**Background**

We sell toys and science kits online, mostly to parents of children aged 8 and over. We want a solar powered buildable robot kit that makes 25 models from one set of parts. An upright rolling robot with a head and two arms leads the range and is to be designed first. Kits come back when a part arrives broken, when a joint is too stiff for a child, or when the finished robot won't run.

**Goals**

- The robot rolls over a hard floor at 0.1 m/s or more, and climbs a slope of 1 in 10.
- Its arms swing as it rolls, and each hand travels at least 20 mm.
- Head and eyes are posed by hand and stay put.
- The child can watch how the drive works.
- It runs 8 hours on one set of cells, at 3 V.
- Models are built and taken apart many times without glue. No joint that the child makes needs more than 50 N.

**Constraints**

- 100,000 kits a year.
- Built robot: at most 180 mm high, 130 mm deep and 70 mm wide, and 120 g with cells.
- Power comes from two AAA cells (10.5 x 44.5 mm, IEC 60086) or from our solar panel: 3 V, 0.1 A in full sun, with a keyed two-pin plug of 2.0 mm pitch (JST PH).
- Cells are changed with the robot built. Their cover needs a tool, and its fastener can't get lost (IEC 62115).
- Holding the wheels still must not damage the robot or make it hot to touch. EN 71 and ASTM F963 apply. Indoor use.
- Factory cost: 4 US dollars, without panel and cells.
- The maker is a contract toy factory with its own toolroom, presses, machining, plastics, printing and packing. Suppliers nearby offer castings, rubber, springs, fasteners, motors and electronics.

## Design

**What the motor has to do**

I size the drive at the mass limit. On a 1 in 10 slope, 120 g pulls back with 0.12 N. At a 19 mm wheel radius that is 2.2 mN·m, plus friction. At 0.1 m/s a 38 mm wheel turns at 50 rpm. This is well under a tenth of a watt, so a very small coreless motor will do: a 6 x 14 mm can.

The panel settles the winding. It gives 0.1 A, so I choose 20 ohm. With about 1.2 ohm of cells and fuse, a stall draws 3 / 21.2 = 0.14 A, and I expect 0.06 A running. The same winding protects a held motor, which takes about 0.34 W once warm. A low-resistance motor would start harder on cells, but would pull the panel's voltage down.

A second motor for the arms would simplify the gearing. Two of these could ask for 0.12 A, more than the panel has, and the cost aim speaks against it too. So one motor drives wheels and arms, with no controller.

**From 12,500 rpm to walking pace**

The motor should run near 12,500 rpm, so I need about 150 to 1. A worm would do much of that in one step, but at perhaps 35% efficiency it would leave 3.5 mN·m for slope, friction and arms. I use a crown gear and three spur stages instead: 34/9 x 39/11 x 38/12 x 39/11 = 150. At an assumed 65%, a stall torque of 0.2 mN·m becomes 19.5 mN·m at the output shaft, and a third of that, 6.5 mN·m, is there at 83 rpm.

The train zigzags between two steel shafts 9.95 mm apart. One is a standard 1.5 mm pin and the other is the output shaft, on which the first compound gear runs loose. The motor stands upright above them on the body's split plane. The gears are acetal, module 0.4. The shafts stand 0.05 mm closer than nominal, because tooth forces push each mesh open by the play in its bores.

The output shaft runs in bores moulded in the body. In normal running the last mesh pushes with 6.5 / 7.8 = 0.8 N. Even on one bearing land of 2.5 x 2.5 mm that is 0.13 MPa, and the outer gears at most double it, so bushes would be money wasted.

**One gear chain up each side**

The output shaft comes out of both flanks, and a 24-tooth grey gear is pushed on each end. Two gears meshing directly could reach the wheel, 28 mm away, but they would average 28 mm across. With a 12-tooth idler between, the large gears have flanges of only 20 and 21.5 mm. The lower idler drives a 26-tooth gear pinned to the wheel. The upper idler drives the same gear, used as the arm's crank. One mould thus serves four places. The flanges overlap the idlers and keep them on their pins.

The wheels turn at 83 x 24/26 = 77 rpm, which gives 0.15 m/s.

For the arms I compare a connecting rod with a slotted lever. The rod adds a piece and a joint on each side. The lever needs only a slot in the arm and a pin in the crank. With a 5.6 mm throw and the shoulder 14 mm above the crank, the arm swings 2 x asin(5.6/14) = 47 degrees. A hand at 31 mm travels 25 mm.

**Standing up with the cells on its back**

Two AAA cells inside the body would take nearly half its length, and the panel could not take their place. They go in a box on the back. Their weight then lies behind the wheel axle, so a 30 mm trailing wheel on a cranked stem carries the tail, about 71 mm behind the axle. The body leans back 7.5 degrees.

The box hooks into a window and swings onto two studs. Its wire end is uppermost, which leaves the cover's screw free for changing cells in place. The screw has a waist that turns in a hole smaller than its thread, so it stays in the cover. A wall in front of each plus contact lets only a plus nub reach its plate.

**Joints for small hands**

Most joints follow a 3 mm peg. ABS studs are solid and are gripped by ribs with 0.06 mm of interference, about 20 N a peg by estimate. A link or the battery box sits on two, so about 40 N. The pins outside the body are acetal, with split ends that snap behind their hole and sloped barbs that let them out again. Acetal bends at the prongs and runs well against ABS.

Neck and eye hinges hold by crush ribs, 0.1 mm tight, for about 20 N·mm by estimate. Neck and head need about 1.3.

Ten spare sockets in each flank, and the holes left free in the large gears and wheels, are there for the other models.

**How the pieces are made**

This robot has 58 moulded pieces. At 100,000 kits a year and 4 dollars, injection moulding is the only sensible way to make them. The body, wheels and arms are clear orange ABS, so the gears show. Clear polystyrene is cheaper but too brittle for studs that are used again and again. The body splits down the middle into two trays with 1.4 mm walls and 1 degree of draft, which also lets the gears be laid in from the side. The tyres are TPE, stretched from a 35 mm bore onto a 35.8 mm rim, with a bead in a groove.

The output shaft has two hexagons, a seat and a collar. Turning and milling it would be slow at this volume, so it is cold-headed. The battery contacts are stamped from 0.4 mm steel and nickel-plated. The eye faces are die-cut film, the cell springs are coiled from wire, and the board is FR4.

Bought parts are the motor, gear pin, socket and plug, slide switch, fuse, captive screw, foam pad and cells.

**Leads**

The motor's leads loop over its tail and run down the back wall behind two guides, clear of the gears, to a board at the lower end. Socket and switch face down through windows. The battery leads leave the top of the box, run down between box and body through forked feet that grip them, and turn under the body to the plug. A resettable fuse bridges the two cells.

**Order of building**

The factory solders the leads and presses on the motor pinion and output gear. The child lays the left half open and sets in the pin, output shaft, compound gears, motor, crown gear and board, then closes the body and presses on the links. Pins, gears, wheels and arms follow on each flank, with the cranks half a turn apart. Head, battery box, plug and tail come last. The body opens again in the reverse order, because the outer gears hold the output shaft in both halves.

**Check against the brief**

- Size: met, within 70 x 130 x 180 mm. 60 mm wide. It stands 160 mm high, or about 165 with the head stretched up. It is 113 mm deep with an arm straight ahead, and about 122 with the head stretched forward.
- Mass: about 95 g with cells by estimate; to be weighed.
- Speed: 0.15 m/s calculated; to be tested.
- Slope: 2.2 mN·m needed, about 6 available at the wheels in normal running; to be tested.
- Hand travel: met, 25 mm against 20.
- Head and eyes: holding torque, and wear of the ribs, to be tested.
- Visible drive: met, with a clear body and the outer gears in the open.
- 8 hours at 3 V: 0.06 A x 8 h = 0.48 Ah, about half an alkaline AAA; to be tested.
- Joint force: about 40 N at the links. Only 0.015 mm more interference makes that 50, so the ribs must be set by trial mouldings; the snap pins' force is still to be worked out. To be tested, also after many cycles.
- Cells and plug: met, with cradles 10.5 mm wide, end walls 46.2 mm apart and a keyed JST PH socket. Panel current: 0.06 A expected, of 0.1 A in full sun; to be tested, also indoors.
- Cell cover: met in layout, as the screw's 2.2 mm thread can't pass its 1.8 mm hole; to be tested to IEC 62115.
- Held wheels: the last fine mesh carries 19.5 / 7.8 = 2.5 N, about 13 MPa at the tooth root; acetal bears about 60. I expect the can to stay under 80 °C inside the body; the outside's temperature is still to be worked out, and both to be tested. The fuse guards against shorted leads, not a stall.
- Toy standards: to be tested.
- 25 models: only this one is worked out. The others, and the panel's mounting, are still to be proved.
- Cost: not costed; pieces, moulds and assembly must be priced before release. One motor, plain bearings, shared gears and the headed shaft serve it.

Some weak spots stay open. With full play and 0.1 mm of centre error, the fine gears keep a contact ratio of only 1.08, so the body mould must hold the shaft positions to that. The crown gear clears the output shaft's boss by 0.27 mm, of which play and the same error can take 0.18. The battery leads pass 2.8 mm above the floor and could catch on a rug; they need a clip under the body, which isn't in the model yet. There are five kinds of black pin, and the instructions must keep a child from mixing them up.

design.py (build123d, millimetres) builds the pieces and their assembly, and ends with product, the parts list, where each made piece names the folder of its shop programs. Its other words: bodies: what moves as one, the first standing still; joins: how the copies of a body hold; joints: a tree, each at 0 in the pose drawn; holds_by: the pair that keeps a setting, or hand, or load; stops: copies that meet at the end of a range; loops: pins that close a linkage; couples: gears, screws, belts and cables; rolls: how it runs on the floor; cables: drawn only; order: each copy with the way it comes from, and how far; show: about six seconds of the product at work; along: threaded on before the wire is fixed; yearly: how many are made in a year; spec: the ratings, loads, sizes and flows of such a product; turn: leaves its place by turning; drives: what moves each axis. Part 1 of 2:

FILE: design.py
"""Built as the upright robot: one motor drives both wheels and swings both arms."""
from math import acos, asin, atan2, copysign, cos, degrees, hypot, pi, radians, sin, tan

from build123d import *


# Body frame: x across, y to the back, z up from the body's lower end. Pairs are (y, z).
LEFT, RIGHT = -1, 1
SIDES = (LEFT, RIGHT)
ON_BASE = (Align.CENTER, Align.CENTER, Align.MIN)
UNDER_TOP = (Align.CENTER, Align.CENTER, Align.MAX)


def step(point, length, angle):
    return point[0] + length * cos(radians(angle)), point[1] + length * sin(radians(angle))


def bearing(start, end):
    return degrees(atan2(end[1] - start[1], end[0] - start[0]))


# The kit's peg system. An ABS peg is solid, and ribs in its hole grip it. An acetal pin has a split end that snaps
# behind its hole, and a 45 degree ramp lets it be pulled out again
PEG_D, SMALL_PEG_D = 3.0, 2.4
FIT = 0.1  # clearance of a peg in its seat
PLAY = 0.2  # clearance of a running bore
SEAT_D, SMALL_SEAT_D, RUN_D = PEG_D + FIT, SMALL_PEG_D + FIT, PEG_D + PLAY
GRIP, GRIP_L, GRIP_W = 0.06, 1.5, 0.7  # the ribs' interference, length and width; a peg goes in and out at about 20 N
BARB, BARB_W = 0.3, 0.6  # height, and width as a share of the pin; on its way in a prong is strained about 3%
BARB_L, SLIT_L, SLIT_W = 1.2, 4.2, 0.9
BARB_ROOM_D, SMALL_BARB_ROOM_D = 4, 3.4
GUIDE_L, LIP_L = 3.1, 1.2  # a pin's socket: a guide of the pin's size, then a lip for its shoulder and its barb
END_FLOAT = 0.2
LEAD_IN, LAND = 0.3, 2.8  # a hole's chamfer, and the length of it that has no draft
DRAFT, RIB_DRAFT = 1.0, 0.6
RIB = 1.2

# Body
BODY_W, BODY_D, BODY_L = 26, 30, 100
WALL, BODY_EDGE_R = 1.4, 0.8
FLANK_X = BODY_W / 2
INNER_X, MID_WALL_Y = FLANK_X - WALL, BODY_D / 2 - WALL + 0.5
SOCKET_OD, SOCKET_DEPTH = 5.3, 5
AXLE_BOSS_D, AXLE_SEAT_L, AXLE_NECK_L = 7, 3.8, 3  # axle sockets and their ribs
BOSS_RIB_T, BOSS_RIB_H = 0.9, 3.2
STUD_X, STUD_L, STUD_SEAT, STUD_SEAT_D = 5, 3.9, 0.4, 4.6
STUD_LOW_Z, STUD_HIGH_Z = 16, 69.7
SPARE_Y = 11  # sockets that only the kit's other builds use
SPARE_SOCKETS = [(-SPARE_Y, z) for z in (4, 18, 71, 82)] + [(SPARE_Y, z) for z in (27, 38, 54, 72, 83)] + [(-4.5, 84)]
POST_Y, POST_D, DOWEL_D, DOWEL_L = 10, 3.4, 1.5, 2.5  # dowels locate the halves and the links hold them together
POSTS = [(-POST_Y, z) for z in (11.5, 50.5, 95)] + [(POST_Y, z) for z in (21.5, 91.5)]
LEAD_GUIDE, LEAD_GUIDES = (1.6, 2.4), [(10.1, 32.5), (10.1, 59)]  # keep the motor's leads off the gears

# Three-hole link; the keyed link has a square middle hole for the neck post or the stem
LINK_W, LINK_T = 6.3, 4
LINK_NOTCH_W, LINK_NOTCH_H = 4.2, 1.2
LINK_GRIP_Z = 1.6  # from the link's underside to its ribs
TENON_W, TENON_T = 3.6, 3.8

# Inner gear train, 150 to 1
FINE_M, FINE_BACKLASH = 0.4, 0.04
MOTOR_TEETH, CROWN_TEETH = 9, 34
CROWN_PINION_TEETH, FIRST_TEETH = 11, 39
FIRST_PINION_TEETH, SECOND_TEETH = 12, 38
SECOND_PINION_TEETH, OUTPUT_TEETH = 11, 39
MOTOR_SHIFT, FINE_SHIFT, FINE_EXTRA = 0.2, 0.3, 0.15
# The tooth forces open each mesh by the play of its bores, 0.18 at most, so the shafts stand a little close.
# The contact ratio is 1.3 with all play, and 1.08 with 0.1 of centre error as well.
FINE_PLAY, FINE_CLOSER = 0.1, 0.05
FINE_CENTRES = FINE_M * (FIRST_PINION_TEETH + SECOND_TEETH) / 2 - FINE_CLOSER
# Each wheel has a flat back, where its gate marks stand clear of the boss or hub that takes its thrust
FINE_FACE, PINION_L = 1.6, 3.5
CROWN_HUB_D, OUTPUT_HUB_D = 3.3, 4.8
CROWN_D, CROWN_DISC, CROWN_IN_R, CROWN_OUT_R = 14.7, 1.2, 6.5, 7.3
CROWN_TIP_X, CROWN_ROOT_X = 1.55, 2.35  # from the motor's axis
CROWN_TOOTH = {CROWN_IN_R: (0.56, 0.34), CROWN_OUT_R: (0.95, 0.25)}  # root and tip width at each end of a tooth
# The output shaft is round in its bearings. Its hexagon ends pass through them, and the grey gears are pushed on by hand up to
# the shoulders; the output gear clears end and journal, and is pressed on a larger, knurled seat up to a collar
SHAFT_D, END_HEX, HEX_FIT = 2.5, 2, 0.05
KNURL_D, KNURL_GRIP = 2.7, 0.1
SHAFT_COLLAR_D, SHAFT_COLLAR_L, SHAFT_SHOULDER_X = 3.6, 0.8, 13.7
SHAFT_POINT = (0.8, 0.5)  # radius at the tip, and length
DRIVE_GRIP_Z = 1.2  # from the grey gear's face to the ribs in its hexagon
SHAFT_RUN_D = SHAFT_D + FINE_PLAY  # it runs straight in the ABS bosses, at 83 rpm and 0.1 MPa
GEAR_PIN_D, GEAR_PIN_L = 1.5, 20  # ISO 2338
OUTPUT = (-5, 37.5)
GEAR_PIN_WAY = 41
GEAR_PIN = step(OUTPUT, FINE_CENTRES, GEAR_PIN_WAY)
LAYER = PINION_L + 0.1
OUTPUT_GEAR_X = -8.2
SECOND_X = OUTPUT_GEAR_X - 0.1
FIRST_X = SECOND_X + LAYER - END_FLOAT
CROWN_X = SECOND_X + PINION_L + FINE_FACE + 0.1
CROWN_HUB_L, OUTPUT_HUB_L = 1.5, FIRST_X - OUTPUT_GEAR_X - SHAFT_COLLAR_L - 0.1
GEAR_PIN_X = -INNER_X
SHAFT_BOSS_D, PIN_BOSS_D = 4.6, 3.6

# Motor: coreless 0614, on the split plane above the crown gear
MOTOR_D, MOTOR_L, MOTOR_SHAFT_D, MOTOR_SHAFT_L = 6, 14, 0.8, 4.2
MOTOR_RISE = 9.8
MOTOR_Y, MOTOR_Z = step(GEAR_PIN, MOTOR_RISE, 90)
MOTOR_PINION_L, MOTOR_PINION_GRIP = 2.2, 0.02  # a ground core pin holds the pinion's bore to 0.01; it is pressed on flush, its gate mark outward
CRADLE_W, SADDLES, SHAFT_NOTCH_D, LEAD_NOTCH_D = 9.6, (2.5, 7.4), 2.4, 4
PAD, PAD_SQUEEZE = (2, 6, 3.4), 0.5  # foam pad that presses the can into the right half's saddles
PAD_X, PAD_Z = PAD_SQUEEZE - PAD[0] - MOTOR_D / 2, MOTOR_Z + sum(SADDLES) / 2

# Outer gear train, the same on both flanks
COARSE_M, COARSE_BACKLASH = 0.75, 0.1
DRIVE_TEETH, IDLER_TEETH, CRANK_TEETH = 24, 12, 26
COARSE_SHIFT = 0.25  # plus on the idler, minus on the large gears, whose teeth keep their full height
COARSE_DEEPER, COARSE_SPREAD = 0.1, 0.15  # the play of pins and bores moves a mesh 0.3 either way: it never binds, and keeps a contact ratio of 1.1
DRIVE_D, IDLER_D, CRANK_D = 20, 11.2, 21.5  # flanges
COARSE_FACE, FLANGE_T = 2.9, 1.4
CRANK_FACE_D, CRANK_STEP = 19.4, 0.5  # the turquoise gear's face stands proud of its flange
GEAR_OUT_X, GEAR_HUB_D, CRANK_HUB_D = 19.5, 5.6, 7
GEAR_HUB_L = GEAR_OUT_X - FLANGE_T - COARSE_FACE - FLANK_X - END_FLOAT
THROW = 5.6  # radius of the four holes in gears and wheels
IDLER_CENTRES = COARSE_M * (DRIVE_TEETH + IDLER_TEETH) / 2 + COARSE_SPREAD
CRANK_CENTRES = COARSE_M * (CRANK_TEETH + IDLER_TEETH) / 2 + COARSE_SPREAD
IDLER_WAY, CRANK_WAY = 68, 80
UPPER_IDLER, LOWER_IDLER = (step(OUTPUT, IDLER_CENTRES, way * IDLER_WAY) for way in (1, -1))
CRANK, AXLE = step(UPPER_IDLER, CRANK_CENTRES, CRANK_WAY), step(LOWER_IDLER, CRANK_CENTRES, -CRANK_WAY)
SHOULDER_RISE = 14
SHOULDER = step(CRANK, SHOULDER_RISE, 90)

# Arm: a bar with a slotted branch square to it
ARM_W, ARM_T, ARM_OUT_X = 8.8, 5.2, 27
ARM_HAND, ARM_HOLES = 31, (6.5, 15.2)
ARM_SLOT, ARM_SLOT_W = (7.6, 24.6), 4.2
BRANCH_W, BRANCH_L, BRANCH_SLOT = 7, 20, (6.4, 20.1)

# Black pins
HEAD_D, HEAD_H = 5, 1.6
HEAD_PIN_X = ARM_OUT_X + END_FLOAT
HEAD_PIN_FREE = HEAD_PIN_X - GEAR_OUT_X  # from under the head to the socket's mouth
# Axles of the turquoise gears; a wheel's axle runs on through the wheel's hub, so that the tyre stands under its bearing
AXLE_D, AXLE_STEP_X, AXLE_SHOULDER_X = 4.5, 16, FLANK_X - AXLE_SEAT_L
AXLE_RECESS_H = BARB_L + 0.1
COLLAR_D, JOURNAL_D, ARM_RECESS_H = 5.4, 4.1, 1.2  # shoulder pin
IDLER_PIN_X, IDLER_SHOULDER_X = GEAR_OUT_X - FLANGE_T - END_FLOAT, FLANK_X - SOCKET_DEPTH + LIP_L

# Wheel and tyre
TYRE_D, TYRE_W, RIM_D, LIP_D = 38, 7.3, 35.8, 37.6
TYRE_BORE = 35  # as moulded; it is stretched over the rim
BEAD_H, BEAD_W = 0.2, 2  # a bead in the tyre sits in a groove of the rim, so that it cannot creep toward the gears
WHEEL_W, RIM_START, RIM_WALL = 10.5, 1, 1.2  # from the gear's face
HUB_D, HUB_L = 17, HEAD_PIN_FREE - 0.1
WEB_START, WEB_T, HUB_POCKET_D, HUB_POCKET_R = 2.4, 1.3, 3.2, 5.3

# Trailing wheel on its cranked stem; its square rod is gripped by the lower back link and ends in a pocket inside the body
TAIL_D, TAIL_W, TAIL_HUB_D, TAIL_HUB_T = 30, 11, 16, 4.2
TAIL_SPOKE_R = 12.4  # the web is open between the spokes, from the hub to here
TAIL = (74, STUD_LOW_Z)
STEM_IN_X, STEM_T, STEM_H = 7.6, 3.4, 6.6
STEM_START_Y, STEM_POCKET_L, STEM_RIB_W = 5.5, 2, 6.2
STEM_ROD_L, STEM_COLLAR_W, STEM_KNEE, STEM_HOLE_PITCH = 40, 4.8, 6.8, 7.5
STEM_BOSS_X = -STEM_IN_X - STEM_T + GUIDE_L + LIP_L + BARB_L + 0.2
TAIL_HUB_X, TAIL_PIN_X = 0.8, STEM_BOSS_X + HEAD_PIN_FREE

# Neck and head. Neck outlines are measured from its lower hinge, the head from the upper one.
NECK_FOOT = (0, 111.2)
NECK_TOP = (-10.3, 15.2)
KNUCKLE_D, LUG_W, FORK_W = 6, 4.2, 4.4
NECK_CORE_W, NECK_W = 8.2, 13.8
NECK_OUTLINE = [(-3.6, -0.7), (1.2, -0.7), (3.8, 4.4), (2.3, 5.9), (1.0, 12), (-5.8, 16.6), (-9.5, 16.6), (-11.6, 13), (-13.4, 12.3), (-11.6, 10.5), (-6.5, 7.2)]
LOWER_CHEEK = [[(-3.4, -0.6), (1, -0.6), (3.6, 4.4), (1.6, 5.8), (-2, 5.4), (-4.8, 3.6)], [(-3.3, -0.5), (0.9, -0.5), (3.2, 4.3), (1.4, 5), (-1.4, 3.8), (-4.1, 1.9)]]
UPPER_CHEEK = [[(-6.2, 16.4), (-9.4, 16.4), (-11.3, 12.9), (-13.1, 12.3), (-11.5, 10.7), (-8.2, 8.7), (-5.4, 11)], [(-6.8, 16.3), (-9.3, 16.3), (-11.2, 12.8), (-13, 12.2), (-11.5, 10.8), (-9, 10.6), (-6.8, 12.4)]]
NECK_POCKET_W, NECK_POCKET_Z, NECK_POCKET_Y = 5, (5.2, 11.2), -4.4
FORK_CLEAR, FORK_BROW = KNUCKLE_D / 2 + 0.3, 1.4
NECK_DIMPLE, NECK_DIMPLE_D = (-8.8, 9.8), 1
# Crush ribs in the fork grip a hinge pin's head, and those in the lug its shank, with about 20 N mm of friction, against 1.3 of weight
HINGE_CRUSH, HINGE_HEAD_GRIP_Z = 0.1, 0.6  # interference, and from the fork's face to its ribs
HINGE_D, HINGE_GRIP, HINGE_SLIT_L, HINGE_HEAD_D = 2.6, 11, 4.8, 3.5
HINGE_ROOM_D = HINGE_HEAD_D + FIT
HINGE_HEAD_ROOM = (NECK_W - HINGE_GRIP) / 2
HEAD_TILT = 10
EYE_PITCH, EYE_D, EYE_L, EYE_FRONT = 20, 11, 28.5, 13.8
EYE_HINGE = (-5.4, 5)  # ahead of and above the upper neck hinge
EYE_RISE, EYE_WALL, EYE_RECESS = 9.4, 1.3, 0.4
RING_L, RING_WEB, BRACKET_RING_D, BAR_T, BAR_W = 5.2, 1.5, 5.7, 2.6, 3.6
FACE_D, FACE_T = 9.6, 0.2
EYE_RINGS_Y = (-RING_L, RING_L + FORK_W - LUG_W)
EYE_PIN_Y = EYE_RINGS_Y[1] + RING_L / 2 - HINGE_HEAD_ROOM
NECK_RANGE, HEAD_RANGE, EYE_RANGE = (-111.5, 81), (-67, 90), (-43.5, 165)  # each ends where the links touch

# Battery box: its own z points away from the body, its own y to the wire end.
# The wire end is uppermost, so the screw is free and the cells are changed with the box in place.
BOX_W, BOX_L, BOX_H, BOX_END_SLOPE, BOX_CORNER_R = 26, 58.5, 22, 2.3, 2
BOX_AT = (17.5, 55.3)
LID_H, LID_SKIRT, LID_SIDE_SLOPE = 4.5, 1.2, 1.5
BOX_PEG_Y, BOX_PEG_Z, BOX_PEG_L, BOX_COLLAR_L = 13.5, 2.8, 5.5, 2.4  # axles for the kit's trailer build
BOX_RIB_Z, BOX_RIB_L = 15.5, 14
TOW_LUG, TOW_LUG_X, TOW_LUG_Z = (4, 3, 2.6), 9.2, 14
COLUMN_W, SCREW_PAD_D = 4.8, 5.2
# The box is hooked into a window in the body's back and swung onto the upper studs; its forked feet hold the leads
HOOK_Z, HOOK_W, HOOK_T, HOOK_TOE, HOOK_SWING = 31, 6, 1.4, 1.4, 8
HOOK_WINDOW = (HOOK_W + PLAY, HOOK_T + HOOK_TOE + 3 * PLAY)
BOX_FOOT_X, BOX_FOOT_L = 9.2, 4
WIRE_X, WIRE_SLOT_W, WIRE_SLOT_Z = 5.4, 1.6, (8.5, 13)
WIRE_D, WIRE_PINCH_W, WIRE_PINCH_Z = 1, 0.9, 2  # the slots' narrow ends grip the leads
LID_SCREW_Z, LID_LUG_D, LID_LUG_L, LID_LUG_FLOOR = 19, 6.8, 3.6, 1.6
LID_NECK_W, LID_NECK_H = 3.6, 2.5
SCREW_D, SCREW_PITCH, SCREW_L, SCREW_HEAD_D, SCREW_HEAD_H = 2.2, 0.8, 6.5, 4.2, 1.8  # tapping screw ST2.2
SCREW_WAIST_D, SCREW_WAIST_L = 1.6, 2  # captive to IEC 62115: the waist turns freely in a hole smaller than the thread
TONGUE_W, TONGUE_T, TONGUE_Z, TONGUE_OUT = 4, 1.4, 19.6, 2  # the lid's tongue
CELL_D, CELL_L, CELL_NUB_D, CELL_NUB_H = 10.3, 44.3, 3.7, 1.2  # AAA to IEC 60086
CELL_X, CELL_Z, CELL_RIB_Y = WIRE_X, 14.5, 8
# Four contact plates slide into slots behind a wall at each end; those at the cells' minus ends carry a coil spring.
# A button lies 0.45 behind its wall, so that only a plus nub reaches it
PLATE_Y = {1: 23.6, -1: -25.4}  # the plates' faces at the wire end and at the far end
PLATE_W, PLATE_H, STRIP_T, PLATE_BARB = 7.2, 8, 0.4, 0.14
BUTTON_D, BUTTON_H = 2.6, 0.8
TAG_W, TAG_EYE_D, TAG_Z = 2.4, 0.6, 6.2
HOLDER_T, HOLDER_H, NUB_GAP, SPRING_GAP = 1.4, 18.7, 4.3, 5.4
SPRING_WIRE, SPRING_D, SPRING_COILS, SPRING_FREE = 0.45, 5.2, 3, 6.6  # 3.4 N, and 2.1 N on the shortest cell; it may be pressed solid
SPRING_L = PLATE_Y[1] - PLATE_Y[-1] - BUTTON_H - CELL_L
MARK, MARK_Y = (4, 1, 0.3), 4  # plus and minus on the floor
FUSE_D, FUSE_T, FUSE_Y, FUSE_Z, FUSE_WIRE_D, FUSE_LEG_X = 7.9, 3, -14, 4.5, 0.5, 2.5  # PTC fuse that bridges the cells

# Board across the body's lower end; its parts face down
BOARD_W, BOARD_T, BOARD_Z, BOARD_Y = 13, 1, 6.2, (-9, 13.3)
BOARD_PLAY = 0.2
BOARD_FORKS, FORK_T, FORK_H, FORK_BITE = (-5, 9.5), 1.5, 4.4, 1.5
JACK_Y, JACK_W, JACK_T, JACK_H, JACK_PITCH = 5.8, 5.9, 4.5, 6, 2  # JST PH, two poles
SWITCH_Y, SWITCH_L, SWITCH_T, SWITCH_H, SWITCH_PITCH = 10.9, 8.5, 3.7, 3.5, 2.5  # SS12D00
KNOB, KNOB_L, SWITCH_TRAVEL = 1.5, 5, 2
WINDOWS = [(JACK_Y, JACK_W + 0.6, JACK_T + 0.6), (SWITCH_Y, KNOB + SWITCH_TRAVEL + 0.9, KNOB + 0.9)]
LEAD_X, LEAD_Y = 1.85, -4
BOARD_HOLE_D = 0.8

LEAN = bearing(AXLE, TAIL) + degrees(asin((TYRE_D - TAIL_D) / 2 / hypot(TAIL[0] - AXLE[0], TAIL[1] - AXLE[1])))
STAND = Pos(0, 0, TYRE_D / 2) * Rot(-LEAN, 0, 0) * Pos(0, -AXLE[0], -AXLE[1])
OUTPUT_TURN = 52.5


def meshed(turn, teeth, way, other_teeth):
    """Where a tooth stands on the gear that lies in direction `way` from one with a tooth at `turn`."""
    return (way + 180 + (180 - (turn - way) * teeth) / other_teeth + 180 / other_teeth) % (360 / other_teeth) - 180 / other_teeth


UPPER_IDLER_TURN, LOWER_IDLER_TURN = (meshed(OUTPUT_TURN, DRIVE_TEETH, way * IDLER_WAY, IDLER_TEETH) for way in (1, -1))
CRANK_TURN = meshed(UPPER_IDLER_TURN, IDLER_TEETH, CRANK_WAY, CRANK_TEETH)
WHEEL_TURN = meshed(LOWER_IDLER_TURN, IDLER_TEETH, -CRANK_WAY, CRANK_TEETH)
SECOND_TURN = meshed(OUTPUT_TURN, OUTPUT_TEETH, GEAR_PIN_WAY, SECOND_PINION_TEETH)
FIRST_TURN = meshed(SECOND_TURN, SECOND_TEETH, GEAR_PIN_WAY + 180, FIRST_PINION_TEETH)
CROWN_TURN = meshed(FIRST_TURN, FIRST_TEETH, GEAR_PIN_WAY, CROWN_PINION_TEETH)
MOTOR_TURN = -((CROWN_TURN - 90) % (360 / CROWN_TEETH) - 180 / CROWN_TEETH) * CROWN_TEETH / MOTOR_TEETH
CRANK_PIN = {side: step(CRANK, -side * THROW, CRANK_TURN) for side in SIDES}  # half a turn apart


def involute_gear(module, teeth, shift, backlash, longer=0, deeper=0):
    """A 20 degree spur gear's outline, with a tooth on +x; longer and deeper add to tip and root, in modules."""
    pitch_r = module * teeth / 2
    base_r, tip_r, root_r = pitch_r * cos(radians(20)), pitch_r + module * (1 + longer + shift), pitch_r - module * (1.25 + deeper - shift)
    thickness = module * (pi / 2 + 2 * shift * tan(radians(20))) - backlash

    def half_angle(r):
        roll = acos(min(base_r / r, 1))
        return degrees(thickness / 2 / pitch_r + tan(radians(20)) - radians(20) - tan(roll) + roll)

    foot_r = base_r if base_r > root_r + 0.1 * module else root_r
    flank = (foot_r, (foot_r + tip_r) / 2, tip_r)
    with BuildLine() as tooth:
        for way in (-1, 1):
            ThreePointArc(*(step((0, 0), r, way * half_angle(r)) for r in flank))
            if foot_r > root_r:
                Line(*(step((0, 0), r, way * half_angle(foot_r)) for r in (root_r, foot_r)))
        Line(*(step((0, 0), tip_r, way * half_angle(tip_r)) for way in (-1, 1)))
        Line(step((0, 0), root_r, half_angle(foot_r)), step((0, 0), root_r, 360 / teeth - half_angle(foot_r)))
    return Face(Wire([edge.rotate(Axis.Z, 360 * k / teeth) for k in range(teeth) for edge in tooth.edges()]))


def turned(points):
    """A section in the XZ plane through (radius, z) points, to revolve about z."""
    with BuildSketch(Plane.XZ) as section:
        with BuildLine():
            Polyline(*points, close=True)
        make_face()
    return section.sketch


def lean(depth, angle=DRAFT):
    return depth * tan(radians(angle))


def bore(d, before=0, land=LAND, after=0):
    """A moulded hole at each of the current locations: a lead-in, a drafted length, the parallel land that grips or bears, and a drafted exit."""
    r, mouth_r = d / 2, d / 2 + lean(before, RIB_DRAFT)
    section = [(0, 0), (mouth_r + LEAD_IN, 0), (mouth_r, -LEAD_IN), *[(r, -before)] * (before > LEAD_IN), (r, -before - land)]
    section += [(r + lean(after, RIB_DRAFT), -before - land - after)] * (after > 0) + [(0, -before - land - after)]
    with BuildPart(mode=Mode.PRIVATE) as core_pin:
        revolve(turned(section), Axis.Z)
    add(core_pin.part, mode=Mode.SUBTRACT)


def stepped_hole(*steps):
    """A moulded hole at each of the current locations: a lead-in, then one (diameter, length) after another. Long steps are drafted about their size."""
    section, z = [(0, 0), (steps[0][0] / 2 + LEAD_IN / 2, 0)], 0
    for d, length in steps:
        taper = lean(length / 2, RIB_DRAFT) if length > PEG_D else 0
        section += [(d / 2 + taper, z or -LEAD_IN / 2), (d / 2 - taper, z - length)]
        z -= length
    with BuildPart(mode=Mode.PRIVATE) as core_pin:
        revolve(turned([*section, (0, z)]), Axis.Z)
    add(core_pin.part, mode=Mode.SUBTRACT)


def rib_section(size, depth, grip=GRIP):
    r, ramp = (size - grip) / 2, 0.5
    return turned([(r, -depth), (r, -depth - GRIP_L), (r + 0.2, -depth - GRIP_L - ramp), (r + 0.2, ramp - depth)])


def grip_ribs(d, depth, grip=GRIP):
    """Three ribs along the round hole at each of the current locations, from depth below its mouth, that grip a peg of that diameter."""
    arc = degrees(2 * GRIP_W / d)
    with BuildPart(mode=Mode.PRIVATE) as rib:
        revolve(rib_section(d, depth, grip), Axis.Z, arc)
    with PolarLocations(0, 3, start_angle=90 - arc / 2):
        add(rib.part)


def flat_ribs(across_flats, depth, count, turn):
    """The same on the flats of a square or hexagon hole."""
    with BuildPart(mode=Mode.PRIVATE) as rib:
        extrude(rib_section(across_flats, depth), GRIP_W / 2, both=True)
    with PolarLocations(0, count, start_angle=turn):
        add(rib.part)


def hexagon(across_flats):
    with BuildSketch() as outline:
        RegularPolygon(across_flats / 2, 6, major_radius=False)
    return outline.sketch


def slit(tip_z, length, width=SLIT_W):
    """The room between the prongs of a peg that ends at tip_z; it is open along x."""
    with BuildPart() as room:
        with BuildSketch(Plane.YZ), Locations((0, tip_z)):
            RectangleRounded(width, 2 * length, 0.3)
        extrude(amount=AXLE_D, both=True)
    return room.part


def snap_end(neck_l, d=PEG_D, hole_d=SEAT_D):
    """A peg on z = 0 for a hole neck_l long. Its barbs point along y; they are narrow and oval, so that the hole closes the prongs squarely."""
    crest_r, tip_z = hole_d / 2 + BARB, neck_l + BARB_L
    ramp = crest_r + 0.04 - d / 2
    with BuildPart() as end:
        revolve(turned([(0, neck_l - 0.1), (d / 2 - 0.1, neck_l - 0.1), (d / 2 + ramp, neck_l + ramp), (d / 2 - 0.1, tip_z), (0, tip_z)]), Axis.Z)
        with BuildSketch():
            SlotOverall(2 * crest_r, d + 0.1, rotation=90)
            Rectangle(BARB_W * d, 3 * crest_r, mode=Mode.INTERSECT)
        extrude(amount=tip_z, mode=Mode.INTERSECT)
        add(plain_peg(tip_z, d))
    return end.part


def stud_planes(x):
    """The six pairs of studs: front and back, low and high, and both ends."""
    front_and_back = [Plane((x, way * BODY_D / 2, z), x_dir=(1, 0, 0), z_dir=(0, way, 0)) for way in (-1, 1) for z in (STUD_LOW_Z, STUD_HIGH_Z)]
    return front_and_back + [Plane((x, 0, 0), x_dir=(1, 0, 0), z_dir=(0, 0, -1)), Plane((x, 0, BODY_L), x_dir=(1, 0, 0), z_dir=(0, 0, 1))]


def stud_pad(height):
    """From a stud at the origin to the split plane: the pad under its sloping top (height < 0), or the room over it."""
    with BuildPart() as pad:
        for x in (0, STUD_X):
            top, width = STUD_SEAT - lean(x, RIB_DRAFT), STUD_SEAT_D + 2 * lean(x, RIB_DRAFT)
            with BuildSketch(Plane.YZ.offset(x)), Locations((0, top)):
                Rectangle(width, abs(height), align=(Align.CENTER, Align.MIN if height > 0 else Align.MAX))
        loft(ruled=True)
    return pad.part


def body_half(side):
    """One tray of the body, drawn as the left one; the right one is its mirror image with other bosses."""
    floor, outside = Plane.YZ.offset(-INNER_X), Plane((-FLANK_X, 0, 0), z_dir=(-1, 0, 0))
    axle_sockets, idler_sockets = (AXLE, CRANK, SHOULDER), (LOWER_IDLER, UPPER_IDLER)
    shaft_boss_x = OUTPUT_GEAR_X - END_FLOAT if side == LEFT else -(FIRST_X + PINION_L + FINE_FACE + END_FLOAT)
    pin_boss_x = SECOND_X - 0.1 if side == LEFT else -(CROWN_ROOT_X + CROWN_DISC + 0.1)
    with BuildPart() as half:
        # drafted tray
        for x in (0, FLANK_X):
            with BuildSketch(Plane.YZ.offset(-x)), Locations((0, BODY_L / 2)):
                RectangleRounded(BODY_D - 2 * lean(x), BODY_L - 2 * lean(x), BODY_EDGE_R)
        loft(ruled=True)
        fillet(half.faces().sort_by(Axis.X)[0].edges(), BODY_EDGE_R - 0.2)
        for x in (0, INNER_X):
            with BuildSketch(Plane.YZ.offset(-x)), Locations((0, BODY_L / 2)):
                RectangleRounded(BODY_D - 2 * (WALL + lean(x)), BODY_L - 2 * (WALL + lean(x)), 0.5)
        loft(ruled=True, mode=Mode.SUBTRACT)
        # axle sockets, ribbed to the walls and along the flank
        with Locations(*[floor.location * Pos(*centre) for centre in axle_sockets]):
            for d, height in ((AXLE_BOSS_D, SOCKET_DEPTH - WALL), (SOCKET_OD, AXLE_SEAT_L + AXLE_NECK_L - WALL)):
                Cone(d / 2 + lean(height, RIB_DRAFT), d / 2, height, align=ON_BASE)
        with BuildSketch(floor):
            with Locations(*[(0, z) for _, z in axle_sockets]):
                Rectangle(2 * MID_WALL_Y, BOSS_RIB_T)
            for low, high in ((WALL / 2, LOWER_IDLER[1]), (CRANK[1], BODY_L - WALL / 2)):
                with Locations((AXLE[0], (low + high) / 2)):
                    Rectangle(BOSS_RIB_T, high - low)
        extrude(amount=BOSS_RIB_H, taper=RIB_DRAFT)
        # other sockets; those beside a wall run into it
        with BuildSketch(floor), Locations(*idler_sockets):
            Circle(SOCKET_OD / 2)
        extrude(amount=SOCKET_DEPTH - WALL, taper=RIB_DRAFT)
        with BuildSketch(floor):
            for y, z in SPARE_SOCKETS:
                with Locations((y, z)):
                    Circle(SOCKET_OD / 2)
                if abs(y) == SPARE_Y:
                    with Locations((copysign((SPARE_Y + MID_WALL_Y) / 2, y), z)):
                        Rectangle(MID_WALL_Y - SPARE_Y, SOCKET_OD)
        extrude(amount=SOCKET_DEPTH - WALL, taper=RIB_DRAFT)
        # bearings of the output shaft and seats of the gear pin, which also space the gears
        for centre, d, x in ((OUTPUT, SHAFT_BOSS_D, shaft_boss_x), (GEAR_PIN, PIN_BOSS_D, pin_boss_x)):
            with Locations(floor.location * Pos(*centre)):
                Cone(d / 2 + lean(INNER_X + x, RIB_DRAFT), d / 2, INNER_X + x, align=ON_BASE)
        # dowel posts, each tied to its wall by a rib
        with BuildSketch(floor), Locations(*POSTS):
            Circle(POST_D / 2 + lean(INNER_X, RIB_DRAFT))
        extrude(amount=INNER_X, taper=RIB_DRAFT)
        with BuildSketch(floor), Locations(*[(copysign((POST_Y + MID_WALL_Y) / 2, y), z) for y, z in POSTS]):
            Rectangle(MID_WALL_Y - POST_Y, RIB + lean(INNER_X))
        extrude(amount=INNER_X, taper=RIB_DRAFT)
        # guides for the motor's leads
        with BuildSketch(floor), Locations(*LEAD_GUIDES):
            Rectangle(*LEAD_GUIDE)
        extrude(amount=INNER_X, taper=RIB_DRAFT)
        # motor cradle: front stop, two saddles and tail stop, and in the left half two ribs under the pad
        if side == LEFT:
            with BuildSketch(floor), Locations((MOTOR_Y, PAD_Z)), GridLocations(PAD[1] - 2, 0, 2, 1):
                Rectangle(RIB, SADDLES[1] - SADDLES[0])
            extrude(amount=INNER_X + PAD_X, taper=RIB_DRAFT)
        cradle = [(-RIB / 2 - 0.1, SHAFT_NOTCH_D), *((z, MOTOR_D + (PLAY if side == LEFT else 0)) for z in SADDLES), (MOTOR_L + RIB / 2 + 0.1, LEAD_NOTCH_D)]
        with BuildSketch(floor), Locations(*[(MOTOR_Y, MOTOR_Z + z) for z, _ in cradle]):
            Rectangle(CRADLE_W, RIB + lean(INNER_X))
        extrude(amount=INNER_X, taper=RIB_DRAFT)
        for z, d in cradle:
            with Locations((0, MOTOR_Y, MOTOR_Z + z)):
                Cylinder(d / 2, 2 * RIB, mode=Mode.SUBTRACT)
        # forks and end stop for the board
        with BuildSketch(floor):
            with Locations(*[(y, BOARD_Z + BOARD_T / 2) for y in BOARD_FORKS]):
                Rectangle(FORK_T, FORK_H)
            with Locations((BOARD_Y[0] - FORK_T / 2 - BOARD_PLAY / 2, BOARD_Z + FORK_H / 2 - 0.3)):
                Rectangle(FORK_T, FORK_H)
        extrude(amount=INNER_X - BOARD_W / 2 + FORK_BITE, taper=RIB_DRAFT)
        with Locations(*[(0, y, BOARD_Z + BOARD_T / 2) for y in BOARD_FORKS]):
            Box(BOARD_W + 1.5 * BOARD_PLAY, 2, BOARD_T + BOARD_PLAY, mode=Mode.SUBTRACT)
        # windows for the socket and the switch's knob
        for y, width, height in WINDOWS:
            with Locations((0, y, 0)):
                Box(width, height, 4 * WALL, mode=Mode.SUBTRACT)
        # studs, which the links tie to those of the other half; a pad runs from each to the split, drafted for the core
        with Locations(*stud_planes(-STUD_X)):
            Cylinder(STUD_SEAT_D / 2 - 0.1, 2 * STUD_SEAT)
            add(stud_pad(-2 * STUD_SEAT))
            with Locations((0, 0, STUD_SEAT)):
                add(plain_peg(STUD_L))
        # square windows for the neck post and the stem, a pocket for the stem's end, and the window for the battery box's hook
        with Locations(Plane.XY.offset(BODY_L), Plane((0, BODY_D / 2, STUD_LOW_Z), x_dir=(1, 0, 0), z_dir=(0, 1, 0))):
            Box(TENON_W + FIT, TENON_T + FIT, 2 * WALL + 0.2, mode=Mode.SUBTRACT)
        with BuildSketch(floor), Locations((STEM_START_Y + (STEM_POCKET_L - RIB) / 2, STUD_LOW_Z)):
            Rectangle(STEM_POCKET_L + RIB + 2 * lean(INNER_X, RIB_DRAFT), STEM_RIB_W + 2 * lean(INNER_X, RIB_DRAFT))
        extrude(amount=INNER_X, taper=RIB_DRAFT)
        with Locations((0, STEM_START_Y, STUD_LOW_Z)):
            Box(TENON_W + FIT, STEM_POCKET_L + 1, TENON_T + FIT, align=(Align.CENTER, Align.MIN, Align.CENTER), mode=Mode.SUBTRACT)
        with Locations((0, BODY_D / 2, HOOK_Z - PLAY)):
            Box(HOOK_WINDOW[0], 2 * WALL + 0.4, HOOK_WINDOW[1], align=ON_BASE, mode=Mode.SUBTRACT)
        # holes in the flank
        with Locations(*[Pos(0, *centre) * outside.location for centre in axle_sockets]):
            stepped_hole((AXLE_D + FIT, AXLE_SEAT_L), (SEAT_D, AXLE_NECK_L))
            grip_ribs(AXLE_D, 0.7)
        with Locations(*[Pos(0, *centre) * outside.location for centre in idler_sockets]):
            stepped_hole((SEAT_D, SOCKET_DEPTH - LIP_L), (SMALL_SEAT_D, LIP_L + 0.1))
        with Locations(*[Pos(0, *centre) * outside.location for centre in SPARE_SOCKETS]):
            bore(SEAT_D, after=SOCKET_DEPTH - LAND + 0.1)
        with Locations(Pos(0, *OUTPUT) * outside.location):
            bore(SHAFT_RUN_D, after=FLANK_X + shaft_boss_x - LAND + 0.1)
        with Locations(Plane((pin_boss_x, *GEAR_PIN), z_dir=(1, 0, 0))):
            pin_end_x = GEAR_PIN_X if side == LEFT else -(GEAR_PIN_X + GEAR_PIN_L + END_FLOAT)
            bore(GEAR_PIN_D + 0.05, pin_boss_x - pin_end_x - LAND)
        with Locations(*[Plane((0, *centre), z_dir=(1, 0, 0)) for centre in POSTS]):
            if side == LEFT:
                add(plain_peg(DOWEL_L, DOWEL_D))
            else:
                bore(DOWEL_D + FIT, DOWEL_L + 0.6 - LAND)
        if side == RIGHT:
            mirror(about=Plane.YZ, mode=Mode.REPLACE)
    return half.part


def plain_peg(length, d=PEG_D):
    with BuildPart() as peg:
        Cylinder(d / 2, length, align=ON_BASE)
        chamfer(peg.edges().sort_by(Axis.Z)[-1], LEAD_IN)
    return peg.part


def make_left_body():
    return body_half(LEFT)


def make_right_body():
    return body_half(RIGHT)


def link_blank():
    with BuildPart() as link:
        with BuildSketch():
            SlotCenterToCenter(2 * STUD_X, LINK_W)
        extrude(amount=LINK_T)
        fillet(link.faces().sort_by(Axis.Z)[-1].edges(), 0.3)
        Box(LINK_NOTCH_W, 2 * LINK_W, 2 * LINK_NOTCH_H, mode=Mode.SUBTRACT)
        with Locations(Plane.YX), GridLocations(0, 2 * STUD_X, 1, 2):
            bore(SEAT_D, land=LINK_T)
            grip_ribs(PEG_D, LINK_GRIP_Z)
    return link.part


def make_link():
    with BuildPart() as link:
        add(link_blank())
        with Locations(Plane.XY.offset(LINK_T)):
            bore(SEAT_D, land=LINK_T)
    return link.part


def make_keyed_link():
    with BuildPart() as link:
        add(link_blank())
        Box(TENON_W + FIT, TENON_T + FIT, 2 * LINK_T, mode=Mode.SUBTRACT)
        with Locations(Plane.XY.offset(LINK_GRIP_Z + GRIP_L + 0.2)):
            flat_ribs(TENON_W, 0, 2, 0)
            flat_ribs(TENON_T, 0, 2, 90)
    return link.part


def fine_pinion(teeth):
    return involute_gear(FINE_M, teeth, FINE_SHIFT, FINE_BACKLASH, deeper=FINE_EXTRA)


def fine_wheel(teeth):
    return involute_gear(FINE_M, teeth, -FINE_SHIFT, FINE_BACKLASH / 2, longer=FINE_EXTRA, deeper=FINE_EXTRA)


def make_motor_pinion():
    with BuildPart() as pinion:
        extrude(involute_gear(FINE_M, MOTOR_TEETH, MOTOR_SHIFT, FINE_BACKLASH), MOTOR_PINION_L, dir=(0, 0, 1))
        Hole((MOTOR_SHAFT_D - MOTOR_PINION_GRIP) / 2)
    return pinion.part


def make_crown_gear():
    disc_z = CROWN_ROOT_X - CROWN_X
    with BuildPart() as tooth:
        for r, (root_w, tip_w) in CROWN_TOOTH.items():
            with BuildSketch(Plane.YZ.offset(r)):
                Polygon((-root_w / 2, disc_z), (-tip_w / 2, CROWN_TIP_X - CROWN_X), (tip_w / 2, CROWN_TIP_X - CROWN_X), (root_w / 2, disc_z), align=None)
        loft(ruled=True)
    with BuildPart() as crown:
        Cylinder(CROWN_HUB_D / 2, CROWN_HUB_L, align=ON_BASE)
        extrude(Pos(0, 0, CROWN_HUB_L) * fine_pinion(CROWN_PINION_TEETH), disc_z - CROWN_HUB_L, dir=(0, 0, 1))
        with Locations((0, 0, disc_z)):
            Cylinder(CROWN_D / 2, CROWN_DISC, align=ON_BASE)
        with PolarLocations(0, CROWN_TEETH):
            add(tooth.part)
        with Locations((0, 0, disc_z + CROWN_DISC)):
            bore(GEAR_PIN_D + FINE_PLAY, land=disc_z + CROWN_DISC)
    return crown.part


def compound_gear(pinion_teeth, teeth, bore_d):
    with BuildPart() as gear:
        extrude(fine_pinion(pinion_teeth), PINION_L, dir=(0, 0, 1))
        extrude(Pos(0, 0, PINION_L) * fine_wheel(teeth), FINE_FACE, dir=(0, 0, 1))
        Hole(bore_d / 2)
    return gear.part


def make_first_gear():
    return compound_gear(FIRST_PINION_TEETH, FIRST_TEETH, SHAFT_RUN_D)


def make_second_gear():
    return compound_gear(SECOND_PINION_TEETH, SECOND_TEETH, GEAR_PIN_D + FINE_PLAY)


def make_output_gear():
    with BuildPart() as gear:
        extrude(fine_wheel(OUTPUT_TEETH), FINE_FACE, dir=(0, 0, 1))
        Cylinder(OUTPUT_HUB_D / 2, OUTPUT_HUB_L, align=ON_BASE)
        Hole((KNURL_D - KNURL_GRIP) / 2)
    return gear.part


SHAFT_SEAT_X = (OUTPUT_GEAR_X, OUTPUT_GEAR_X + OUTPUT_HUB_L)


def make_output_shaft():
    """Its z is the robot's x."""
    corner_r, (tip_r, point_l) = END_HEX / 2 / cos(radians(30)) + 0.02, SHAFT_POINT
    with BuildPart() as shaft:
        revolve(turned([(0, -GEAR_OUT_X), (tip_r, -GEAR_OUT_X), (corner_r, point_l - GEAR_OUT_X), (corner_r, GEAR_OUT_X - point_l), (tip_r, GEAR_OUT_X), (0, GEAR_OUT_X)]), Axis.Z)
        extrude(hexagon(END_HEX), GEAR_OUT_X, both=True, mode=Mode.INTERSECT)
        Cylinder(SHAFT_D / 2, 2 * SHAFT_SHOULDER_X)
        with Locations((0, 0, SHAFT_SEAT_X[0])):
            Cone(SHAFT_D / 2, KNURL_D / 2, LEAD_IN, align=ON_BASE)
        with Locations((0, 0, SHAFT_SEAT_X[1])):
            Cylinder(KNURL_D / 2, OUTPUT_HUB_L - LEAD_IN, align=UNDER_TOP)
            Cylinder(SHAFT_COLLAR_D / 2, SHAFT_COLLAR_L, align=ON_BASE)
    return shaft.part


def flanged_gear(teeth, flange_d, hub_d):
    """The blank of both large outer gears: flange from z = 0 down, then teeth, then a hub toward the body."""
    with BuildPart() as gear:
        Cylinder(flange_d / 2, FLANGE_T, align=UNDER_TOP)
        fillet(gear.edges().sort_by(Axis.Z)[-1], 0.3)
        extrude(Pos(0, 0, -FLANGE_T) * involute_gear(COARSE_M, teeth, -COARSE_SHIFT, COARSE_BACKLASH, COARSE_SHIFT, COARSE_DEEPER), COARSE_FACE, dir=(0, 0, -1))
        with Locations((0, 0, -FLANGE_T - COARSE_FACE)):
            Cone(hub_d / 2 - 0.1, hub_d / 2, GEAR_HUB_L, align=UNDER_TOP)
        with PolarLocations(THROW, 4):
            stepped_hole((SEAT_D, GUIDE_L), (SMALL_SEAT_D, LIP_L))
    return gear.part


def make_drive_gear():
    """A round mouth leads the shaft's hexagon in, and its floor stops on the shaft's shoulder."""
    hub_x = FLANK_X + END_FLOAT
    with BuildPart() as gear:
        add(flanged_gear(DRIVE_TEETH, DRIVE_D, GEAR_HUB_D))
        extrude(hexagon(END_HEX + HEX_FIT), hub_x - GEAR_OUT_X, mode=Mode.SUBTRACT)
        flat_ribs(END_HEX, DRIVE_GRIP_Z, 3, 90)
        with Locations(Plane.YX.offset(GEAR_OUT_X - hub_x)):
            bore(SHAFT_D + PLAY, land=SHAFT_SHOULDER_X - hub_x)
    return gear.part


def make_crank_gear():
    with BuildPart() as gear:
        add(flanged_gear(CRANK_TEETH, CRANK_D, CRANK_HUB_D))
        revolve(turned([(CRANK_FACE_D / 2 - 0.2, 0), (CRANK_FACE_D / 2, -CRANK_STEP), (CRANK_D, -CRANK_STEP), (CRANK_D, 0)]), Axis.Z, mode=Mode.SUBTRACT)
        CounterBoreHole(RUN_D / 2, BARB_ROOM_D / 2, AXLE_RECESS_H)
        with Locations(Plane.YX.offset(GEAR_OUT_X - FLANK_X - END_FLOAT)):
            bore(AXLE_D + PLAY, land=AXLE_STEP_X - FLANK_X)
    return gear.part


def make_idler():
    flange_t = GEAR_HUB_L - END_FLOAT
    with BuildPart() as idler:
        Cylinder(IDLER_D / 2, flange_t, align=ON_BASE)
        extrude(Pos(0, 0, flange_t) * involute_gear(COARSE_M, IDLER_TEETH, COARSE_SHIFT, COARSE_BACKLASH, deeper=COARSE_SHIFT + COARSE_DEEPER), COARSE_FACE, dir=(0, 0, 1))
        with Locations((0, 0, flange_t + COARSE_FACE)):
            bore(RUN_D, land=flange_t + COARSE_FACE)
    return idler.part


def tyre_seat(r, start):
    """The (radius, z) points of the rim under the tyre, or of the tyre's bore: drafted, with the bead in the middle."""
    bead = [((TYRE_W + share * BEAD_W) / 2, sunk) for share, sunk in ((-1, 0), (-0.3, BEAD_H), (0.3, BEAD_H), (1, 0))]
    return [(r - lean(TYRE_W - z) - sunk, start + z) for z, sunk in ((0, 0), *bead, (TYRE_W, 0))]


def make_wheel():
    rim_r, lip_z, web_top = RIM_D / 2, RIM_START + TYRE_W, WEB_START + WEB_T
    inside_r = rim_r - RIM_WALL
    with BuildPart() as wheel:
        revolve(turned([(0, 0), (HUB_D / 2 - 0.1, 0), (HUB_D / 2, WEB_START), (inside_r - 0.1, WEB_START), (inside_r, RIM_START), *tyre_seat(rim_r, RIM_START), (LIP_D / 2, lip_z),
                        (LIP_D / 2 - 0.05, WHEEL_W - 0.3), (LIP_D / 2 - 0.35, WHEEL_W), (inside_r + 0.3, WHEEL_W), (inside_r, web_top), (HUB_D / 2, web_top), (HUB_D / 2 - 0.2, HUB_L), (0, HUB_L)]), Axis.Z)
        # four ribs on each face of the web
        for face, height in ((Plane.XY.offset(web_top), HUB_L - web_top - 0.2), (Plane.YX.offset(-WEB_START), WEB_START - RIM_START)):
            with BuildSketch(face), PolarLocations((HUB_D / 2 + inside_r) / 2, 4):
                Rectangle(inside_r - HUB_D / 2 + 1.2, RIB)
            extrude(amount=height, taper=DRAFT)
        with Locations((0, 0, HUB_L)):
            CounterBoreHole((SMALL_PEG_D + PLAY) / 2, BARB_ROOM_D / 2, AXLE_RECESS_H)
            with PolarLocations(THROW, 4):
                bore(RUN_D, HUB_L - web_top - 1, after=web_top + 1 - LAND)
        with Locations(Plane.YX):
            stepped_hole((RUN_D, HUB_L - AXLE_RECESS_H - LIP_L))
        # the hub is cored from the gear's side
        with PolarLocations(HUB_POCKET_R, 4, start_angle=45):
            Cone(HUB_POCKET_D / 2, HUB_POCKET_D / 2 - 0.1, HUB_L - WALL, align=ON_BASE, mode=Mode.SUBTRACT)
    return wheel.part


def make_tyre():
    with BuildPart() as tyre:
        Cylinder(TYRE_D / 2, TYRE_W, align=ON_BASE)
        fillet(tyre.edges().filter_by(GeomType.CIRCLE), 0.3)
        revolve(turned([(0, 0), *tyre_seat(TYRE_BORE / 2, 0), (0, TYRE_W)]), Axis.Z, mode=Mode.SUBTRACT)
    return tyre.part


def make_arm():
    """The shoulder is the origin; the hand lies toward -y and the branch toward +x."""
    with BuildPart() as arm:
        with BuildSketch():
            with Locations((0, (ARM_HOLES[-1] - ARM_HAND) / 2)):
                SlotCenterToCenter(ARM_HOLES[-1] + ARM_HAND, ARM_W, rotation=90)
            with Locations((BRANCH_L / 2, 0)):
                SlotCenterToCenter(BRANCH_L, BRANCH_W)
        extrude(amount=ARM_T / 2, both=True)
        fillet(arm.faces().filter_by(Plane.XY).edges(), 0.5)
        with BuildSketch():
            with Locations((0, -sum(ARM_SLOT) / 2)):
                SlotCenterToCenter(ARM_SLOT[1] - ARM_SLOT[0], ARM_SLOT_W, rotation=90)
            with Locations((sum(BRANCH_SLOT) / 2, 0)):
                SlotCenterToCenter(BRANCH_SLOT[1] - BRANCH_SLOT[0], RUN_D)
            with Locations(*[(0, y) for y in (-ARM_HAND, *ARM_HOLES)]):
                Circle(RUN_D / 2)
        extrude(amount=ARM_T, both=True, mode=Mode.SUBTRACT)
        # a recess in both faces lets one arm serve either side
        with Locations(Plane.XY.offset(ARM_T / 2), Plane.YX.offset(ARM_T / 2)):
            CounterBoreHole(RUN_D / 2, (JOURNAL_D + PLAY) / 2, ARM_RECESS_H)
    return arm.part


def snap_pin(steps, neck_l, d=PEG_D, hole_d=SEAT_D, slit_l=SLIT_L):
    """A pin whose shoulder is z = 0: its snap end points up, and (diameter, length) steps go down from it."""
    with BuildPart() as pin:
        z = 0
        for step_d, length in steps:
            with Locations((0, 0, z)):
                Cylinder(step_d / 2, length, align=UNDER_TOP)
            z -= length
        fillet(pin.edges().sort_by(Axis.Z)[0], 0.3)
        add(snap_end(neck_l, d, hole_d))
        add(slit(neck_l + BARB_L, slit_l), mode=Mode.SUBTRACT)
    return pin.part


def make_head_pin():
    return snap_pin([(PEG_D, GUIDE_L + HEAD_PIN_FREE), (HEAD_D, HEAD_H)], LIP_L, SMALL_PEG_D, SMALL_SEAT_D)


def make_idler_pin():
    return snap_pin([(PEG_D, IDLER_PIN_X - IDLER_SHOULDER_X)], LIP_L, SMALL_PEG_D, SMALL_SEAT_D)


def make_hinge_pin():
    return snap_pin([(HINGE_HEAD_D, BARB_L)], HINGE_GRIP, HINGE_D, HINGE_D + FIT, HINGE_SLIT_L)

def flank_pin(steps, neck_l, d=PEG_D):
    """It snaps into the flank; its steps and a neck carry what turns on it, and a second snap end keeps that on."""
    with BuildPart() as pin:
        add(snap_pin(steps, AXLE_NECK_L))
        with Locations(Location((0, 0, -sum(length for _, length in steps)), (0, 180, 0))):
            add(snap_end(neck_l, d, d + PLAY))
            add(slit(neck_l + BARB_L, SLIT_L), mode=Mode.SUBTRACT)
    return pin.part


def make_axle():
    return flank_pin([(AXLE_D, AXLE_STEP_X - AXLE_SHOULDER_X)], GEAR_OUT_X - BARB_L - AXLE_STEP_X)


def make_wheel_axle():
    """Its small end passes through the gear and catches behind a lip in the wheel's hub."""
    neck_l = LIP_L + 2 * END_FLOAT
    return flank_pin([(AXLE_D, AXLE_STEP_X - AXLE_SHOULDER_X), (PEG_D, GEAR_OUT_X + HUB_L - BARB_L - neck_l - AXLE_STEP_X)], neck_l, SMALL_PEG_D)


def make_shoulder_pin():
    collar_l = ARM_OUT_X - ARM_T - END_FLOAT - FLANK_X
    return flank_pin([(AXLE_D, AXLE_SEAT_L), (COLLAR_D, collar_l), (JOURNAL_D, ARM_RECESS_H)], ARM_T - 2 * ARM_RECESS_H + END_FLOAT)


def tenon(length):
    """The square end of the stem or the neck post, from z = 0 up."""
    with BuildPart() as end:
        Box(TENON_W, TENON_T, length, align=ON_BASE)
        chamfer(end.faces().sort_by(Axis.Z)[-1].edges(), LEAD_IN)
    return end.part


STEM_L = TAIL[0] - STEM_START_Y


def make_stem():
    """The rod runs along +y from the origin; the bar is cranked to -x, beside the trailing wheel."""
    inner, outer, knee = -STEM_IN_X, -STEM_IN_X - STEM_T, STEM_ROD_L + STEM_KNEE
    collar, heel, end = STEM_COLLAR_W / 2, outer + STEM_KNEE, STEM_L + STEM_H / 2 + 0.1
    with BuildPart() as stem:
        with BuildSketch():
            Polygon((collar, STEM_ROD_L), (collar, STEM_ROD_L + STEM_T), (heel + STEM_T / 2, STEM_ROD_L + STEM_T), (inner, knee + STEM_T / 2), (inner, end), (outer, end), (outer, knee), (heel, STEM_ROD_L), align=None)
        extrude(amount=STEM_H / 2, taper=RIB_DRAFT)
        mirror(about=Plane.XY)
        with BuildSketch(Plane.YZ), Locations((STEM_L, 0)):
            Rectangle(STEM_H, 2 * STEM_H, align=(Align.MIN, Align.CENTER))
            Circle(STEM_H / 2, mode=Mode.SUBTRACT)
        extrude(amount=2 * outer, mode=Mode.SUBTRACT)
        with Locations(Plane((0, STEM_ROD_L + 1, 0), x_dir=(1, 0, 0), z_dir=(0, -1, 0))):
            add(tenon(STEM_ROD_L + 1))
        # socket for the wheel's pin, and a spare hole
        with Locations(Plane((STEM_BOSS_X, STEM_L, 0), z_dir=(1, 0, 0))):
            Cone(GEAR_HUB_D / 2 + 0.1, GEAR_HUB_D / 2, STEM_BOSS_X - inner + 0.2, align=UNDER_TOP)
            stepped_hole((SEAT_D, GUIDE_L), (SMALL_SEAT_D, LIP_L), (SMALL_BARB_ROOM_D, BARB_L + 0.3))
        with Locations(Plane((outer, STEM_L - STEM_HOLE_PITCH, 0), z_dir=(-1, 0, 0))):
            bore(SEAT_D, land=STEM_T)
    return stem.part


def make_trailing_wheel():
    """Its z is the robot's x: the ribs and the long hub face the stem."""
    rim_r, half, web_z, hub_z = TAIL_D / 2, TAIL_W / 2, TAIL_HUB_X - WEB_T, TAIL_HUB_X - TAIL_HUB_T
    inside_r, boss_z, far_z = rim_r - 1.6, STEM_BOSS_X + END_FLOAT, TAIL_PIN_X - END_FLOAT
    with BuildPart() as wheel:
        revolve(turned([(0, boss_z), (GEAR_HUB_D / 2 - 0.1, boss_z), (GEAR_HUB_D / 2, hub_z), (TAIL_HUB_D / 2 - 0.1, hub_z), (TAIL_HUB_D / 2, web_z), (inside_r, web_z), (inside_r + 0.2, -half),
                        (rim_r - 0.4, -half), (rim_r - 0.1, 0.3 - half), (rim_r, 0), (rim_r - 0.1, half - 0.3), (rim_r - 0.4, half), (inside_r + 0.2, half), (inside_r, TAIL_HUB_X),
                        (GEAR_HUB_D / 2, TAIL_HUB_X), (GEAR_HUB_D / 2 - 0.1, far_z), (0, far_z)]), Axis.Z)
        with BuildSketch(Plane.XY.offset(web_z)):
            Circle(TAIL_SPOKE_R)
            Circle(TAIL_HUB_D / 2, mode=Mode.SUBTRACT)
            with PolarLocations(0, 2, angular_range=180):
                Rectangle(TAIL_D, RIB, mode=Mode.SUBTRACT)
        extrude(amount=WEB_T, mode=Mode.SUBTRACT)
        with BuildSketch(Plane.YX.offset(-web_z)), PolarLocations((TAIL_HUB_D / 2 + inside_r) / 2, 4):
            Rectangle(inside_r - TAIL_HUB_D / 2 + 1.2, RIB)
        extrude(amount=web_z - hub_z - 0.2, taper=DRAFT)
        with Locations((0, 0, far_z)):
            bore(RUN_D, after=far_z - boss_z - LAND)
        with Locations((0, 0, TAIL_HUB_X)):
            with PolarLocations(THROW, 4):
                bore(SEAT_D, after=TAIL_HUB_T - LAND)
            # the hub is cored from the far side
            with PolarLocations(HUB_POCKET_R, 4, start_angle=45):
                Cone(HUB_POCKET_D / 2 - 0.2, HUB_POCKET_D / 2 - 0.1, TAIL_HUB_T - WALL, align=UNDER_TOP, mode=Mode.SUBTRACT)
    return wheel.part


POST_L = NECK_FOOT[1] - BODY_L - STUD_SEAT - LINK_T


def friction_eye(length):
    """At each of the current locations, a lug's bore with the ribs that grip its hinge pin."""
    bore(HINGE_D + FIT, land=length)
    grip_ribs(HINGE_D, (length - GRIP_L) / 2, HINGE_CRUSH)


def make_neck_post():
    """Its tenon is gripped by the link and steadied by the body's top wall; its shoulders stop on the link."""
    tenon_l = LINK_T + STUD_SEAT + WALL
    with BuildPart() as post:
        with BuildSketch(Plane.YZ):
            Circle(KNUCKLE_D / 2 - 0.1)
            Rectangle(TENON_T, POST_L, align=(Align.CENTER, Align.MAX))
        extrude(amount=LUG_W / 2, both=True)
        with Locations(Location((0, 0, -POST_L), (0, 180, 0))):
            add(tenon(tenon_l + LEAD_IN))
        with Locations(Plane.YZ.offset(LUG_W / 2)):
            friction_eye(LUG_W)
    return post.part


def neck_forks():
    """The room of the lower fork with the pocket in the back, and that of the upper fork; each is a slide's nose."""
    reach = 12
    with BuildPart() as back:
        with BuildSketch(Plane.YZ.offset(-LUG_W / 2)):
            Polygon((-reach, -reach), (reach, -reach), (reach, FORK_CLEAR), (-FORK_CLEAR, FORK_CLEAR), (-FORK_CLEAR, FORK_BROW), (-reach, FORK_BROW), align=None)
        extrude(amount=FORK_W)
        with BuildSketch(Plane.ZX.offset(NECK_POCKET_Y)), Locations((sum(NECK_POCKET_Z) / 2, 0)):
            RectangleRounded(NECK_POCKET_Z[1] - NECK_POCKET_Z[0], NECK_POCKET_W, 0.5)
        extrude(amount=reach - NECK_POCKET_Y, taper=-DRAFT)
    with BuildPart() as top:
        with Locations((-LUG_W / 2, NECK_TOP[0] + FORK_CLEAR, NECK_TOP[1] - FORK_CLEAR)):
            Box(FORK_W, reach, reach, align=(Align.MIN, Align.MAX, Align.MIN))
    return back.part, top.part


def make_neck():
    with BuildPart() as neck:
        with BuildSketch(Plane.YZ):
            Polygon(*NECK_OUTLINE, align=None)
        extrude(amount=NECK_CORE_W / 2, taper=DRAFT)
        # faceted cheeks round both knuckles
        for root, tip in (LOWER_CHEEK, UPPER_CHEEK):
            for x, outline in ((NECK_CORE_W / 2 - 0.3, root), (NECK_W / 2, tip)):
                with BuildSketch(Plane.YZ.offset(x)):
                    Polygon(*outline, align=None)
            loft(ruled=True)
        with BuildSketch(Plane.YZ), Locations((0, 0), NECK_TOP):
            Circle(KNUCKLE_D / 2 + 0.1)
        extrude(amount=NECK_W / 2, taper=DRAFT)
        with Locations(*[Plane((NECK_W / 2, *centre), z_dir=(1, 0, 0)) for centre in ((0, 0), NECK_TOP)]):
            stepped_hole((HINGE_ROOM_D, HINGE_HEAD_ROOM), (HINGE_D + FIT, (HINGE_GRIP - LUG_W) / 2))
            grip_ribs(HINGE_HEAD_D, HINGE_HEAD_GRIP_Z, HINGE_CRUSH)
        with Locations(Plane((NECK_CORE_W / 2, *NECK_DIMPLE), z_dir=(1, 0, 0))):
            Cylinder(NECK_DIMPLE_D / 2, (NECK_W - NECK_CORE_W) / 2, align=ON_BASE, mode=Mode.SUBTRACT)
        mirror(about=Plane.YZ)
        add(neck_forks(), mode=Mode.SUBTRACT)
    return neck.part
